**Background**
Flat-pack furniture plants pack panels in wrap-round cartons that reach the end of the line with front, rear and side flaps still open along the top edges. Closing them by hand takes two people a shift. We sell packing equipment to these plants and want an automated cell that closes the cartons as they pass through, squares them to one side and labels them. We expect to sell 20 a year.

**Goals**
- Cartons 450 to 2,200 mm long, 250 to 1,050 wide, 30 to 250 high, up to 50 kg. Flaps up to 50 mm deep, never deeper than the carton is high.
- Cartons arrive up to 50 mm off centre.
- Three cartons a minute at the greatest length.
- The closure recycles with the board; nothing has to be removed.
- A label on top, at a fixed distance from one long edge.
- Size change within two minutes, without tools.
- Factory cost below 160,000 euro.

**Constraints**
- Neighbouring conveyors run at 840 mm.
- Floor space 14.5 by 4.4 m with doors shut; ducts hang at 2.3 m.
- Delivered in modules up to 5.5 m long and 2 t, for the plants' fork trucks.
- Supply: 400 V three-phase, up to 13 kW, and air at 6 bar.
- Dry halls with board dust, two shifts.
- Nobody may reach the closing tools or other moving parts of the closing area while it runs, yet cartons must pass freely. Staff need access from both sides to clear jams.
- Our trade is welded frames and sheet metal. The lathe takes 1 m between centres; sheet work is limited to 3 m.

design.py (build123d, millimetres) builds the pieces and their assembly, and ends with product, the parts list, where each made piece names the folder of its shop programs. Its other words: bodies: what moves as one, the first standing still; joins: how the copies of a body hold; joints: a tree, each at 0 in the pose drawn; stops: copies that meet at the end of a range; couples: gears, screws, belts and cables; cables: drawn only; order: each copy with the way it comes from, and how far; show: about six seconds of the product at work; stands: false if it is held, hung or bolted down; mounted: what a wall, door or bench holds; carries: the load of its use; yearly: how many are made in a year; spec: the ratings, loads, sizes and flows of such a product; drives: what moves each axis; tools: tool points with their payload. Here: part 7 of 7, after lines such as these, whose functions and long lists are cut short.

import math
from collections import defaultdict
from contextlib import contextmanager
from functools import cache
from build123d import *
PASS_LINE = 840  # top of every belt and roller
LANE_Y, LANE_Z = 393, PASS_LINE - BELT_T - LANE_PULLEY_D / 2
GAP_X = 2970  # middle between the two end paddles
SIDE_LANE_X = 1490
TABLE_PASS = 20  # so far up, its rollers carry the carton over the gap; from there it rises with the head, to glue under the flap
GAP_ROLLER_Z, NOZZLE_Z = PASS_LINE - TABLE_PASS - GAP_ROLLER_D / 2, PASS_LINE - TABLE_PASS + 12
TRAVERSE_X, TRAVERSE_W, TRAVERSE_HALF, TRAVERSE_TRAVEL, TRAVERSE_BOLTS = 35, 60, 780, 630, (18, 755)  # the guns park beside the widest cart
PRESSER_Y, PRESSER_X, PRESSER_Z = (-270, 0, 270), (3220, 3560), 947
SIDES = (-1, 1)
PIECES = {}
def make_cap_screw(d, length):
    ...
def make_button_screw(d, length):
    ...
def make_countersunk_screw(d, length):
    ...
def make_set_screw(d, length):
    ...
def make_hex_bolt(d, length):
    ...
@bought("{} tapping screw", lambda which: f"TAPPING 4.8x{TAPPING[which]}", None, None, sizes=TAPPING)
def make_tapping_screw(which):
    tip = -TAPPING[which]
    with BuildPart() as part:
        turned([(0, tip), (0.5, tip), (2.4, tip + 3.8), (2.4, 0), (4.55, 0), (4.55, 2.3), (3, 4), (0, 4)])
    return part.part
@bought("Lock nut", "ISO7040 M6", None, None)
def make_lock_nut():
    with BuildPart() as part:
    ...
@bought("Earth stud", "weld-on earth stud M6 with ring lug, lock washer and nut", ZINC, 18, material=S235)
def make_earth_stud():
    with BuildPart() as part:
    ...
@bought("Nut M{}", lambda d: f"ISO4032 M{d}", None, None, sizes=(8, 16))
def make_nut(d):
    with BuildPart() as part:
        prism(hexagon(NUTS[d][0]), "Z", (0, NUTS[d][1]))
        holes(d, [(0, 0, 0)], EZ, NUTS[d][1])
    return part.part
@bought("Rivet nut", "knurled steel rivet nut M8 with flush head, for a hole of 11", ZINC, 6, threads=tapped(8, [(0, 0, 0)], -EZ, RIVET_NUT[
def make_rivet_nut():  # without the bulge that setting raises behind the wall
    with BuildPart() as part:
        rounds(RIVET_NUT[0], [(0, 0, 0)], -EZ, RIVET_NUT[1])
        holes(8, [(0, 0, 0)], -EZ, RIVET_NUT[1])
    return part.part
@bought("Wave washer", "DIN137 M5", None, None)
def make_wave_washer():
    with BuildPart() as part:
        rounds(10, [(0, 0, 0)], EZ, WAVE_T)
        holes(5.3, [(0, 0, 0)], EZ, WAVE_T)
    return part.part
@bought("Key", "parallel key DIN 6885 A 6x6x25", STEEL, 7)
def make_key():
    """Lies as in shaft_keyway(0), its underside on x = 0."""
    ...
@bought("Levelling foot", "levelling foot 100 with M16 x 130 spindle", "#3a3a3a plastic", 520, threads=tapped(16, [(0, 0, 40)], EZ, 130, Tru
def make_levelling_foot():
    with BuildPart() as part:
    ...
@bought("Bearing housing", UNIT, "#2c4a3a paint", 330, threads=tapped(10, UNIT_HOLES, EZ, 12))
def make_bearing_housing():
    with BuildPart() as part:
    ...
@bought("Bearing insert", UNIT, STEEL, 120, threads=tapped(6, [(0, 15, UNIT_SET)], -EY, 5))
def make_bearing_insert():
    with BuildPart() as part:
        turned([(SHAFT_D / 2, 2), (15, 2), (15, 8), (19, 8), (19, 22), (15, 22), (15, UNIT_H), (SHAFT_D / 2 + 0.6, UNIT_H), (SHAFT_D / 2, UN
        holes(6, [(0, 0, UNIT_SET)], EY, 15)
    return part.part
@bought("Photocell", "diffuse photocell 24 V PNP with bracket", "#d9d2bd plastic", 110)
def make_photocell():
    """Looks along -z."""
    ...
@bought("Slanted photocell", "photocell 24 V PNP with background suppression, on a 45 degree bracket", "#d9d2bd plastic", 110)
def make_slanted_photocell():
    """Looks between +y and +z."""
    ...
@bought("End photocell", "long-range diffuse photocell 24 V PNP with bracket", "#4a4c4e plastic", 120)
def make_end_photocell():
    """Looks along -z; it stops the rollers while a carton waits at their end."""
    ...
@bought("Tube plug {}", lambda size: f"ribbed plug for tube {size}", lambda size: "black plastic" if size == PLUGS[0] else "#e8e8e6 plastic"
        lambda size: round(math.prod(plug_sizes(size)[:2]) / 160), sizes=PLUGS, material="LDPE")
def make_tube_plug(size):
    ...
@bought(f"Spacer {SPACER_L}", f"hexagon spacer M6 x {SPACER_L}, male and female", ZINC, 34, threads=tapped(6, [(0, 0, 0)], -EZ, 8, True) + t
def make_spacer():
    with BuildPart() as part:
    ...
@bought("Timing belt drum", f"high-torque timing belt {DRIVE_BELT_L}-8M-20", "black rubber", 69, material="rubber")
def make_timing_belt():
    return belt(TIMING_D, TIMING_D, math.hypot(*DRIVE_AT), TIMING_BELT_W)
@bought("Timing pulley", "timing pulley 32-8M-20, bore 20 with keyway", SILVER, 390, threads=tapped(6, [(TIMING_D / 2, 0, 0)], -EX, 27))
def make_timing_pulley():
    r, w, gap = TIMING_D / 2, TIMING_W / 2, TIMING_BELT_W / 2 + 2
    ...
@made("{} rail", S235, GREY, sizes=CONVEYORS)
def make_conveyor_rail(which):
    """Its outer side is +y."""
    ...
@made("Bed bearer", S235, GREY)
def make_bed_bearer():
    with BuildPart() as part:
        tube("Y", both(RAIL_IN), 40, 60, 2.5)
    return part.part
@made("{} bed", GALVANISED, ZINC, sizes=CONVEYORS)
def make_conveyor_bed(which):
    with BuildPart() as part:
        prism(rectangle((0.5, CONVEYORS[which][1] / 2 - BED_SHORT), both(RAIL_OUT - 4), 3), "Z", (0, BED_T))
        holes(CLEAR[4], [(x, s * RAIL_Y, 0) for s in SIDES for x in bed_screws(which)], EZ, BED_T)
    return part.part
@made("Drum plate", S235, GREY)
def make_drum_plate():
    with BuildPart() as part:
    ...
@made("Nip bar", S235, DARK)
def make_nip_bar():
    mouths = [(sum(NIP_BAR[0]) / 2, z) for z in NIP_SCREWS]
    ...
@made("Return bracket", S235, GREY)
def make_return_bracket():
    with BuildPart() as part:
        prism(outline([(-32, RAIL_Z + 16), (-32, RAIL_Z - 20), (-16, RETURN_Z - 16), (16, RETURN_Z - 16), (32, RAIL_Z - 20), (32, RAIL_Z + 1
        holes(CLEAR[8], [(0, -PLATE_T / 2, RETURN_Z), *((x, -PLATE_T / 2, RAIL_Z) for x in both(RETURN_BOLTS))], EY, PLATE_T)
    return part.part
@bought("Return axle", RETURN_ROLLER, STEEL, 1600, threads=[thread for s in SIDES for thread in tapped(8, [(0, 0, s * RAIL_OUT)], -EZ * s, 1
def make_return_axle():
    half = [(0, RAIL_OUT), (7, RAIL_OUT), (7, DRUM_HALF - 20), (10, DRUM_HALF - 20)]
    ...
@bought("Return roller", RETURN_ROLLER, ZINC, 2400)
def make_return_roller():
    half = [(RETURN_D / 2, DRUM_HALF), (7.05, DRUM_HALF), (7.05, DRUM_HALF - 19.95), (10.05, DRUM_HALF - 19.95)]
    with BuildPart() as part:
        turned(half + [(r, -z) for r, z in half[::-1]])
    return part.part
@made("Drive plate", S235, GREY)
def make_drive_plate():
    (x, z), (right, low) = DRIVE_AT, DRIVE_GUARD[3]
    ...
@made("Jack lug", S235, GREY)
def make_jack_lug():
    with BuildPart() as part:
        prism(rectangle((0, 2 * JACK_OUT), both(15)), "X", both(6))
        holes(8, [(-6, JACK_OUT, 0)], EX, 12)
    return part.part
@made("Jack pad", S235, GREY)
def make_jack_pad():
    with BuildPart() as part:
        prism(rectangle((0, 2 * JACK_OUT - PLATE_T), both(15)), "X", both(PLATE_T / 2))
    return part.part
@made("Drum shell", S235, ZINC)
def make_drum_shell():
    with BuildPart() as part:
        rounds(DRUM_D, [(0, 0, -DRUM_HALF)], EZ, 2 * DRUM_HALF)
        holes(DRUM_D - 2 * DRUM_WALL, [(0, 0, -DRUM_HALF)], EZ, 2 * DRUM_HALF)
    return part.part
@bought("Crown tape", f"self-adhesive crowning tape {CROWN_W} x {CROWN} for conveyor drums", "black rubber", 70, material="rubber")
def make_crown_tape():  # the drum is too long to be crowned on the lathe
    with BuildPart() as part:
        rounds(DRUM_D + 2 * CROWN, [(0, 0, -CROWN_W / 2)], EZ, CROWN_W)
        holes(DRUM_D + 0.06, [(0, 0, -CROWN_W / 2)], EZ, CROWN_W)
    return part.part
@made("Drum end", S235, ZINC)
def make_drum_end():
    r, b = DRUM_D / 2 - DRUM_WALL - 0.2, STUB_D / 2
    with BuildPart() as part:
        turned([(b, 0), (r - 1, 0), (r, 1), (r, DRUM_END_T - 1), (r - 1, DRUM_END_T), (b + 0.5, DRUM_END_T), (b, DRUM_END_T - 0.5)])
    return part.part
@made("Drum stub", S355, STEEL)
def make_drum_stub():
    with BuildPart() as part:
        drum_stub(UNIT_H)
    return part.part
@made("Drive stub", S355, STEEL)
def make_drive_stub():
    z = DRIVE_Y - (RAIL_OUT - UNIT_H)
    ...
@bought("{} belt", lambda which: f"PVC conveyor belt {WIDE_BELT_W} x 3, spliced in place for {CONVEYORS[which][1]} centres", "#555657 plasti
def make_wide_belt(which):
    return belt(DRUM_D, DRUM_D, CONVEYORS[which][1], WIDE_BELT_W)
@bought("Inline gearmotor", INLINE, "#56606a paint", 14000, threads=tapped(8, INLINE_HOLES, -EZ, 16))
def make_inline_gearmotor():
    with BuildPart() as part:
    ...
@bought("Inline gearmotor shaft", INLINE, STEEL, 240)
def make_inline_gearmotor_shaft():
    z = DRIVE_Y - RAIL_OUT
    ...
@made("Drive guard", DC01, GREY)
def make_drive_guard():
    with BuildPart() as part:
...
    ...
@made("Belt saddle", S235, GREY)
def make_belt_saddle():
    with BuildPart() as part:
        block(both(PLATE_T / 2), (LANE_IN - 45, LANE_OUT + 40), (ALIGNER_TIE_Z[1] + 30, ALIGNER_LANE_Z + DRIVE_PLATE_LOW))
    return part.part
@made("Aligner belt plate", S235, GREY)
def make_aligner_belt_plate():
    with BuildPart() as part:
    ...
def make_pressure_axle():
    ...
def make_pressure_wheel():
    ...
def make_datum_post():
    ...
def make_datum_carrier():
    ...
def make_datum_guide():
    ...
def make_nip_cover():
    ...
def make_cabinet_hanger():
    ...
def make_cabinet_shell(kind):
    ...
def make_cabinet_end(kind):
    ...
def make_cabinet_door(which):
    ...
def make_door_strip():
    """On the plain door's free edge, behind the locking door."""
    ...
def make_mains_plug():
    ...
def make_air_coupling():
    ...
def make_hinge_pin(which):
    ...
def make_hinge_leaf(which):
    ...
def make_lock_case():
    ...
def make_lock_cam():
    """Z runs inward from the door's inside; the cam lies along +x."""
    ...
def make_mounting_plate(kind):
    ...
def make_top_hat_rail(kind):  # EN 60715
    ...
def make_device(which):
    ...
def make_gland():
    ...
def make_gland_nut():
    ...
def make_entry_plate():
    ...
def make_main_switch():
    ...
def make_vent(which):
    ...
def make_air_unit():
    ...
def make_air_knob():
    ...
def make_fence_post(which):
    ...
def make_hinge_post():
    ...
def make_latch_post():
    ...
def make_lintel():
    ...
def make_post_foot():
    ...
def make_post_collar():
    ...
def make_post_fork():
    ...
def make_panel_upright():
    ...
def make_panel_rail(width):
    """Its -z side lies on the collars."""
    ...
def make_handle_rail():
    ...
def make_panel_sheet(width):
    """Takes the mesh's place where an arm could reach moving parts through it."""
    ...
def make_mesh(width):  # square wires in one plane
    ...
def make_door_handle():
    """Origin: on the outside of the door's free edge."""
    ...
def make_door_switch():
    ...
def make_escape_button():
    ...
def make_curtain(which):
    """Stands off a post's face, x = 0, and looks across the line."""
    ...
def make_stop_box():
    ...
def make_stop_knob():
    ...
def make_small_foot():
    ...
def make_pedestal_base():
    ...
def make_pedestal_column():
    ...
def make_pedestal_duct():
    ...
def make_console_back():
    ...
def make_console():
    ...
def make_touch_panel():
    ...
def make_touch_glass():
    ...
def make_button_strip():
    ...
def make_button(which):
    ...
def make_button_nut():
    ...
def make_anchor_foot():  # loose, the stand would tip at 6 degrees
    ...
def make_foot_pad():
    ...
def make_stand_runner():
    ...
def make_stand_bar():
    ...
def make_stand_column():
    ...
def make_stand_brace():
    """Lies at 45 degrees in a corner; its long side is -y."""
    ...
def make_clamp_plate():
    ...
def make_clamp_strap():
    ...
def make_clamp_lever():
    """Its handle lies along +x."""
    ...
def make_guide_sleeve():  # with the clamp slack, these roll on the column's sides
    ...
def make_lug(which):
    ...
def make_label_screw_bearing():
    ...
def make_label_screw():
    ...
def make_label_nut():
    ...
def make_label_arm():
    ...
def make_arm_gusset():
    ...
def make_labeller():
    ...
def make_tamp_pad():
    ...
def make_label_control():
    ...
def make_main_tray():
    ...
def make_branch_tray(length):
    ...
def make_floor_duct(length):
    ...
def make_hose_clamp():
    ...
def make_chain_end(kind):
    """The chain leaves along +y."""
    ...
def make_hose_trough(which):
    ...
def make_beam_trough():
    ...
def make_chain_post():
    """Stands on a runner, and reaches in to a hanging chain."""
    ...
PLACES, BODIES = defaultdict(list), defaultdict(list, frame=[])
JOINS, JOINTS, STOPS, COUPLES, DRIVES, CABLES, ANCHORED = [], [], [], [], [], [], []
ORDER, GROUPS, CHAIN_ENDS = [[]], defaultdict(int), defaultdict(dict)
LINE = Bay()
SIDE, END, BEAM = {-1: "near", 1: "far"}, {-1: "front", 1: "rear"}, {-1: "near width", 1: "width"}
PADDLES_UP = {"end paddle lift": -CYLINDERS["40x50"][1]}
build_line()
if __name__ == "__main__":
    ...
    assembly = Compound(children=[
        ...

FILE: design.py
        *[at * make_pressure_axle() for at in PLACES["Pressure axle"]],  # Pressure axle
        *[at * make_pressure_wheel() for at in PLACES["Pressure wheel"]],  # Pressure wheel
        *[at * make_datum_post() for at in PLACES["Datum post"]],  # Datum post
        *[at * make_datum_carrier() for at in PLACES["Datum carrier"]],  # Datum carrier
        *[at * make_datum_guide() for at in PLACES["Datum guide"]],  # Datum guide
        *[at * make_nip_cover() for at in PLACES["Nip cover"]],  # Nip cover
        *[at * make_cabinet_hanger() for at in PLACES["Cabinet hanger"]],  # Cabinet hanger
        *[at * make_cabinet_shell("Cabinet") for at in PLACES["Cabinet shell"]],  # Cabinet shell
        *[at * make_cabinet_shell("Valve box") for at in PLACES["Valve box shell"]],  # Valve box shell
        *[at * make_cabinet_end("Cabinet") for at in PLACES["Cabinet end"]],  # Cabinet end
        *[at * make_cabinet_end("Valve box") for at in PLACES["Valve box end"]],  # Valve box end
        *[at * make_cabinet_door("Plain") for at in PLACES["Plain door"]],  # Plain door
        *[at * make_cabinet_door("Locking") for at in PLACES["Locking door"]],  # Locking door
        *[at * make_cabinet_door("Valve box") for at in PLACES["Valve box door"]],  # Valve box door
        *[at * make_door_strip() for at in PLACES["Door strip"]],  # Door strip
        *[at * make_mains_plug() for at in PLACES["Mains plug"]],  # Mains plug
        *[at * make_air_coupling() for at in PLACES["Air coupling"]],  # Air coupling
        *[at * make_hinge_pin("Cabinet") for at in PLACES["Cabinet hinge pin"]],  # Cabinet hinge pin
        *[at * make_hinge_pin("Fence") for at in PLACES["Fence hinge pin"]],  # Fence hinge pin
        *[at * make_hinge_leaf("Cabinet") for at in PLACES["Cabinet hinge leaf"]],  # Cabinet hinge leaf
        *[at * make_hinge_leaf("Fence") for at in PLACES["Fence hinge leaf"]],  # Fence hinge leaf
        *[at * make_lock_case() for at in PLACES["Lock case"]],  # Lock case
        *[at * make_lock_cam() for at in PLACES["Lock cam"]],  # Lock cam
        *[at * make_mounting_plate("Cabinet") for at in PLACES["Cabinet mounting plate"]],  # Cabinet mounting plate
        *[at * make_mounting_plate("Valve box") for at in PLACES["Valve box mounting plate"]],  # Valve box mounting plate
        *[at * make_top_hat_rail("Cabinet") for at in PLACES["Cabinet rail"]],  # Cabinet rail
        *[at * make_top_hat_rail("Valve box") for at in PLACES["Valve box rail"]],  # Valve box rail
        *[at * make_device("Main breaker") for at in PLACES["Main breaker"]],  # Main breaker
        *[at * make_device("Breaker") for at in PLACES["Breaker"]],  # Breaker
        *[at * make_device("Contactor") for at in PLACES["Contactor"]],  # Contactor
        *[at * make_device("Safety relay") for at in PLACES["Safety relay"]],  # Safety relay
        *[at * make_device("Power supply") for at in PLACES["Power supply"]],  # Power supply
        *[at * make_device("Inverter") for at in PLACES["Inverter"]],  # Inverter
        *[at * make_device("Servo drive") for at in PLACES["Servo drive"]],  # Servo drive
        *[at * make_device("Controller") for at in PLACES["Controller"]],  # Controller
        *[at * make_device("Remote io") for at in PLACES["Remote io"]],  # Remote io
        *[at * make_device("Terminals") for at in PLACES["Terminals"]],  # Terminals
        *[at * make_device("Valve terminal") for at in PLACES["Valve terminal"]],  # Valve terminal
        *[at * make_gland() for at in PLACES["Gland"]],  # Gland
        *[at * make_gland_nut() for at in PLACES["Gland nut"]],  # Gland nut
        *[at * make_entry_plate() for at in PLACES["Entry plate"]],  # Entry plate
        *[at * make_main_switch() for at in PLACES["Main switch"]],  # Main switch
        *[at * make_vent("Filter fan") for at in PLACES["Filter fan"]],  # Filter fan
        *[at * make_vent("Outlet filter") for at in PLACES["Outlet filter"]],  # Outlet filter
        *[at * make_air_unit() for at in PLACES["Air unit"]],  # Air unit
        *[at * make_air_knob() for at in PLACES["Air knob"]],  # Air knob
        *[at * make_fence_post("Fence") for at in PLACES["Fence post"]],  # Fence post
        *[at * make_fence_post("Curtain") for at in PLACES["Curtain post"]],  # Curtain post
        *[at * make_fence_post("Stop") for at in PLACES["Stop post"]],  # Stop post
        *[at * make_hinge_post() for at in PLACES["Hinge post"]],  # Hinge post
        *[at * make_latch_post() for at in PLACES["Latch post"]],  # Latch post
        *[at * make_lintel() for at in PLACES["Lintel"]],  # Lintel
        *[at * make_post_foot() for at in PLACES["Post foot"]],  # Post foot
        *[at * make_post_collar() for at in PLACES["Post collar"]],  # Post collar
        *[at * make_post_fork() for at in PLACES["Post fork"]],  # Post fork
        *[at * make_panel_upright() for at in PLACES["Panel upright"]],  # Panel upright
        *[at * make_panel_rail(470) for at in PLACES["Panel rail 470"]],  # Panel rail 470
        *[at * make_panel_rail(920) for at in PLACES["Panel rail 920"]],  # Panel rail 920
        *[at * make_panel_rail(1090) for at in PLACES["Panel rail 1090"]],  # Panel rail 1090
        *[at * make_panel_rail(1370) for at in PLACES["Panel rail 1370"]],  # Panel rail 1370
        *[at * make_handle_rail() for at in PLACES["Handle rail"]],  # Handle rail
        *[at * make_panel_sheet(470) for at in PLACES["Panel sheet 470"]],  # Panel sheet 470
        *[at * make_panel_sheet(920) for at in PLACES["Panel sheet 920"]],  # Panel sheet 920
        *[at * make_panel_sheet(1090) for at in PLACES["Panel sheet 1090"]],  # Panel sheet 1090
        *[at * make_panel_sheet(1370) for at in PLACES["Panel sheet 1370"]],  # Panel sheet 1370
        *[at * make_mesh(920) for at in PLACES["Mesh 920"]],  # Mesh 920
        *[at * make_mesh(1090) for at in PLACES["Mesh 1090"]],  # Mesh 1090
        *[at * make_mesh(1370) for at in PLACES["Mesh 1370"]],  # Mesh 1370
        *[at * make_door_handle() for at in PLACES["Door handle"]],  # Door handle
        *[at * make_door_switch() for at in PLACES["Door switch"]],  # Door switch
        *[at * make_escape_button() for at in PLACES["Escape button"]],  # Escape button
        *[at * make_curtain("sender") for at in PLACES["Curtain sender"]],  # Curtain sender
        *[at * make_curtain("receiver") for at in PLACES["Curtain receiver"]],  # Curtain receiver
        *[at * make_stop_box() for at in PLACES["Stop box"]],  # Stop box
        *[at * make_stop_knob() for at in PLACES["Stop knob"]],  # Stop knob
        *[at * make_small_foot() for at in PLACES["Small foot"]],  # Small foot
        *[at * make_pedestal_base() for at in PLACES["Pedestal base"]],  # Pedestal base
        *[at * make_pedestal_column() for at in PLACES["Pedestal column"]],  # Pedestal column
        *[at * make_pedestal_duct() for at in PLACES["Pedestal duct"]],  # Pedestal duct
        *[at * make_console_back() for at in PLACES["Console back"]],  # Console back
        *[at * make_console() for at in PLACES["Console"]],  # Console
        *[at * make_touch_panel() for at in PLACES["Touch panel"]],  # Touch panel
        *[at * make_touch_glass() for at in PLACES["Touch glass"]],  # Touch glass
        *[at * make_button_strip() for at in PLACES["Button strip"]],  # Button strip
        *[at * make_button("Start") for at in PLACES["Start button"]],  # Start button
        *[at * make_button("Stop") for at in PLACES["Stop button"]],  # Stop button
        *[at * make_button("Reset") for at in PLACES["Reset button"]],  # Reset button
        *[at * make_button_nut() for at in PLACES["Button nut"]],  # Button nut
        *[at * make_anchor_foot() for at in PLACES["Anchor foot"]],  # Anchor foot
        *[at * make_foot_pad() for at in PLACES["Foot pad"]],  # Foot pad
        *[at * make_stand_runner() for at in PLACES["Stand runner"]],  # Stand runner
        *[at * make_stand_bar() for at in PLACES["Stand bar"]],  # Stand bar
        *[at * make_stand_column() for at in PLACES["Stand column"]],  # Stand column
        *[at * make_stand_brace() for at in PLACES["Stand brace"]],  # Stand brace
        *[at * make_clamp_plate() for at in PLACES["Clamp plate"]],  # Clamp plate
        *[at * make_clamp_strap() for at in PLACES["Clamp strap"]],  # Clamp strap
        *[at * make_clamp_lever() for at in PLACES["Clamp lever"]],  # Clamp lever
        *[at * make_guide_sleeve() for at in PLACES["Guide sleeve"]],  # Guide sleeve
        *[at * make_lug("Screw") for at in PLACES["Screw lug"]],  # Screw lug
        *[at * make_lug("Nut") for at in PLACES["Nut lug"]],  # Nut lug
        *[at * make_label_screw_bearing() for at in PLACES["Label screw bearing"]],  # Label screw bearing
        *[at * make_label_screw() for at in PLACES["Label screw"]],  # Label screw
        *[at * make_label_nut() for at in PLACES["Label nut"]],  # Label nut
        *[at * make_label_arm() for at in PLACES["Label arm"]],  # Label arm
        *[at * make_arm_gusset() for at in PLACES["Arm gusset"]],  # Arm gusset
        *[at * make_labeller() for at in PLACES["Labeller"]],  # Labeller
        *[at * make_tamp_pad() for at in PLACES["Tamp pad"]],  # Tamp pad
        *[at * make_label_control() for at in PLACES["Label control"]],  # Label control
        *[at * make_main_tray() for at in PLACES["Main tray"]],  # Main tray
        *[at * make_branch_tray(940) for at in PLACES["Branch tray 940"]],  # Branch tray 940
        *[at * make_branch_tray(1150) for at in PLACES["Branch tray 1150"]],  # Branch tray 1150
        *[at * make_floor_duct(500) for at in PLACES["Floor duct 500"]],  # Floor duct 500
        *[at * make_floor_duct(780) for at in PLACES["Floor duct 780"]],  # Floor duct 780
        *[at * make_floor_duct(320) for at in PLACES["Floor duct 320"]],  # Floor duct 320
        *[at * make_floor_duct(1200) for at in PLACES["Floor duct 1200"]],  # Floor duct 1200
        *[at * make_hose_clamp() for at in PLACES["Hose clamp"]],  # Hose clamp
        *[at * make_chain_end("Gun") for at in PLACES["Gun chain end"]],  # Gun chain end
        *[at * make_chain_end("Traverse") for at in PLACES["Traverse chain end"]],  # Traverse chain end
        *[at * make_chain_end("Lead") for at in PLACES["Lead chain end"]],  # Lead chain end
        *[at * make_hose_trough("Near") for at in PLACES["Near trough"]],  # Near trough
        *[at * make_hose_trough("Far") for at in PLACES["Far trough"]],  # Far trough
        *[at * make_hose_trough("Traverse") for at in PLACES["Traverse trough"]],  # Traverse trough
        *[at * make_beam_trough() for at in PLACES["Beam trough"]],  # Beam trough
        *[at * make_chain_post() for at in PLACES["Chain post"]],  # Chain post
        *[at * make_button_screw(5, 10) for at in PLACES["Button screw M5x10"]],  # Button screw M5x10
        *[at * make_cap_screw(6, 20) for at in PLACES["Cap screw M6x20"]],  # Cap screw M6x20
        *[at * make_set_screw(6, 6) for at in PLACES["Set screw M6x6"]],  # Set screw M6x6
        *[at * make_button_screw(10, 20) for at in PLACES["Button screw M10x20"]],  # Button screw M10x20
        *[at * make_button_screw(8, 20) for at in PLACES["Button screw M8x20"]],  # Button screw M8x20
        *[at * make_set_screw(6, 10) for at in PLACES["Set screw M6x10"]],  # Set screw M6x10
        *[at * make_countersunk_screw(6, 20) for at in PLACES["Countersunk screw M6x20"]],  # Countersunk screw M6x20
        *[at * make_button_screw(5, 16) for at in PLACES["Button screw M5x16"]],  # Button screw M5x16
        *[at * make_button_screw(5, 8) for at in PLACES["Button screw M5x8"]],  # Button screw M5x8
        *[at * make_cap_screw(6, 16) for at in PLACES["Cap screw M6x16"]],  # Cap screw M6x16
        *[at * make_cap_screw(8, 20) for at in PLACES["Cap screw M8x20"]],  # Cap screw M8x20
        *[at * make_countersunk_screw(6, 16) for at in PLACES["Countersunk screw M6x16"]],  # Countersunk screw M6x16
        *[at * make_countersunk_screw(5, 12) for at in PLACES["Countersunk screw M5x12"]],  # Countersunk screw M5x12
        *[at * make_button_screw(4, 8) for at in PLACES["Button screw M4x8"]],  # Button screw M4x8
        *[at * make_countersunk_screw(8, 20) for at in PLACES["Countersunk screw M8x20"]],  # Countersunk screw M8x20
        *[at * make_cap_screw(6, 50) for at in PLACES["Cap screw M6x50"]],  # Cap screw M6x50
        *[at * make_cap_screw(8, 12) for at in PLACES["Cap screw M8x12"]],  # Cap screw M8x12
        *[at * make_cap_screw(5, 55) for at in PLACES["Cap screw M5x55"]],  # Cap screw M5x55
        *[at * make_cap_screw(8, 80) for at in PLACES["Cap screw M8x80"]],  # Cap screw M8x80
        *[at * make_cap_screw(8, 16) for at in PLACES["Cap screw M8x16"]],  # Cap screw M8x16
        *[at * make_button_screw(6, 16) for at in PLACES["Button screw M6x16"]],  # Button screw M6x16
        *[at * make_cap_screw(6, 55) for at in PLACES["Cap screw M6x55"]],  # Cap screw M6x55
        *[at * make_cap_screw(8, 25) for at in PLACES["Cap screw M8x25"]],  # Cap screw M8x25
        *[at * make_countersunk_screw(8, 30) for at in PLACES["Countersunk screw M8x30"]],  # Countersunk screw M8x30
        *[at * make_cap_screw(8, 40) for at in PLACES["Cap screw M8x40"]],  # Cap screw M8x40
        *[at * make_cap_screw(6, 25) for at in PLACES["Cap screw M6x25"]],  # Cap screw M6x25
        *[at * make_hex_bolt(8, 25) for at in PLACES["Hex bolt M8x25"]],  # Hex bolt M8x25
        *[at * make_hex_bolt(8, 20) for at in PLACES["Hex bolt M8x20"]],  # Hex bolt M8x20
        *[at * make_hex_bolt(8, 60) for at in PLACES["Hex bolt M8x60"]],  # Hex bolt M8x60
        *[at * make_button_screw(6, 12) for at in PLACES["Button screw M6x12"]],  # Button screw M6x12
        *[at * make_cap_screw(4, 20) for at in PLACES["Cap screw M4x20"]],  # Cap screw M4x20
        *[at * make_countersunk_screw(6, 60) for at in PLACES["Countersunk screw M6x60"]],  # Countersunk screw M6x60
        *[at * make_button_screw(8, 45) for at in PLACES["Button screw M8x45"]],  # Button screw M8x45
        *[at * make_hex_bolt(8, 30) for at in PLACES["Hex bolt M8x30"]],  # Hex bolt M8x30
        *[at * make_set_screw(6, 12) for at in PLACES["Set screw M6x12"]],  # Set screw M6x12
        *[at * make_cap_screw(6, 12) for at in PLACES["Cap screw M6x12"]],  # Cap screw M6x12
        *[at * make_cap_screw(6, 8) for at in PLACES["Cap screw M6x8"]],  # Cap screw M6x8
        *[at * make_cap_screw(5, 20) for at in PLACES["Cap screw M5x20"]],  # Cap screw M5x20
        *[at * make_button_screw(6, 10) for at in PLACES["Button screw M6x10"]],  # Button screw M6x10
    ])

CARTON_KG, SIDE_STRIPS = 50, ["Near wear strip-1", "Side wear strip-1"]
BELTS = {"feed drum": 1, "near belt": 0.9, "far belt": 0.9, "front gap roller": 3.2, "rear gap roller": 3.2, "exit belts": 0.9, "outfeed drum": 1, "rollers": -0.9}  # turns for equal belt travel


def each(names, value):
    return {name: value for name in names}


def advance(degrees):
    return {name: degrees * share for name, share in BELTS.items()}


PRESSERS = [f"presser {k + 1}" for k in range(len(PRESSER_Y))]
SIDE_LIFT, SIDE_PRESS = ([f"{side} paddle {move}" for side in SIDE.values()] for move in ("lift", "press"))
END_PRESS = [f"{end} paddle press" for end in END.values()]
SHOW_H, SHOW_SIDE = 110, 80  # a carton 400 wide and 130 high

product = {
    "name": "Through-feed carton closing cell",
    "yearly": 20,
    "pieces": PIECES,
    "bodies": dict(BODIES),
    "joins": JOINS,
    "joints": JOINTS,
    "stops": STOPS,
    "couples": COUPLES,
    "drives": DRIVES,
    "tools": [{"on": strip, "at": [SIDE_LANE_X, s * LANE_Y, PASS_LINE], "payload_kg": CARTON_KG / 2} for strip, s in zip(SIDE_STRIPS, SIDES)]
    + [{"on": "Gap table-1", "at": [GAP_X, 0, GAP_ROLLER_Z], "payload_kg": CARTON_KG}],
    "carries": [{"on": on, "newtons": 10 * CARTON_KG} for on in (["Feed bed-1", "Feed bed-2"], SIDE_STRIPS, ["Outfeed bed-1", "Outfeed bed-2"])],

    # Supply rails
    #   400 V three-phase, 25 A: plug and 5G4 mains lead, padlockable main switch outside the fence, main breaker of the power cabinet.
    #   400 V for the drives, 16 A: a breaker and two safety contactors in series; 5G2.5 links with 24 V, safe torque off and fieldbus pairs to the other three cabinets.
    #   24 V, 20 A: power supply of the power cabinet. A fused output each for the drives' logic; brakes and filter fans; the safety relay with its curtains, switches and safe 24 V; controller, modules, lamp and panel.
    #   Safe 24 V, from the safety relay: the coils of both valve terminals, and by the links the two gap rollers.
    #   Earth: from each cabinet's terminals to its own stud, and on to a stud of the frame behind it; leads to both side beams, table, head and aligner; a core in each motor's cable.
    #   Air, 6 bar: air unit with dump valve, to the valve box, and on to the head's terminal and the labeller. Dumping vents every press; only the end paddles' lift keeps its air.
    # Safety relay
    #   In, two channels each: six emergency stops (pedestal, inside each door, both exit corners, labeller), both door switches, both light curtains; and the reset button.
    #   Out: drops the contactors, takes torque off in every drive and lets all five brakes fall; cuts the safe 24 V; dumps the air; stops the melter's pump and shuts its guns.
    # Loads
    #   Feed motor: inverter of the feed cabinet. Outfeed and roller motors: inverters of the outfeed cabinet. 1.9 A each, 4G1.5 screened.
    #   Near and far belt motors with encoders: inverters of the power cabinet. Exit motor: inverter of the servo cabinet. 1.9 A each, hybrid cables.
    #   Width, head, table and two traverse servos: five drives of the servo cabinet. Both paddle servos: two drives of the feed cabinet. 14 A peak; hybrid cables with encoder and brake cores.
    #   Gap rollers, 1 A each: safe 24 V, and two outputs of the servo cabinet's module.
    #   Melter, 4.2 kW: its own breaker in the power cabinet, and a lead from the safety relay; it heats and switches the four guns through their hoses.
    #   Cylinders: the valve box (stops, side presses) and the head's terminal (pressers, end paddles), whose lead and air come from the valve box.
    #   Touch panel and start button: the controller. Labeller, 230 V 250 W: breaker of the outfeed cabinet, behind the contactors, through its control box.
    "cables": CABLES,
    "order": ORDER[0],
    "stands": False,
    "mounted": ANCHORED,  # fence, trays and labeller stand are anchored; the other feet stand on the floor by their load
    "show": [
        # set the size, and run the carton past the side guns to the front stop
        {"move": {"width": -180, "height": SHOW_H, "label height": SHOW_H, "table": TABLE_PASS, "front stop": 50, **PADDLES_UP, **each(SIDE_LIFT, SHOW_SIDE), **advance(500)}, "seconds": 1.2},
        # glue under the front flap, while the side paddles rise over theirs
        {"move": {"front stop": 0, "table": TABLE_PASS + SHOW_H, **each(SIDE_LIFT, SHOW_SIDE + 60)}, "seconds": 0.3},
        {"move": {"front gun": 2 * TRAVERSE_TRAVEL, **each(SIDE_PRESS, 65)}, "seconds": 1.1},
        # fold and press three flaps
        {"move": {"table": 0, **each(SIDE_LIFT, SHOW_SIDE)}, "seconds": 0.4},
        {"move": {"end paddle lift": 0, **each(SIDE_PRESS, 75)}, "seconds": 0.3},
        {"move": {"front paddle press": 15}, "seconds": 0.2},
        # run over the gap, set the carton back against the rear stop, and hold it
        {"move": {"table": TABLE_PASS, **PADDLES_UP, **each([*SIDE_PRESS, *END_PRESS], 0), **advance(800)}, "seconds": 0.6},
        {"move": {"rear stop": 50, **advance(770)}, "seconds": 0.2},
        {"move": {"rear stop": 0, "table": TABLE_PASS + SHOW_H, **each(PRESSERS, 42)}, "seconds": 0.3},
        # glue, fold and press the rear flap
        {"move": {"rear gun": 2 * TRAVERSE_TRAVEL}, "seconds": 1.1},
        {"move": {"table": 0}, "seconds": 0.4},
        {"move": {"end paddle lift": 0}, "seconds": 0.3},
        {"move": {"rear paddle press": 15, "label tamp": 50}, "seconds": 0.2},
        {"move": {"label tamp": 0, **each([*PRESSERS, *END_PRESS], 0), **advance(1100)}, "seconds": 0.6},
    ],
    "spec": {
        "size": [13080, 3920, 2040],
        "grams": 3250000,
        "volts": 400,
        "watts": 13000,
    },
}
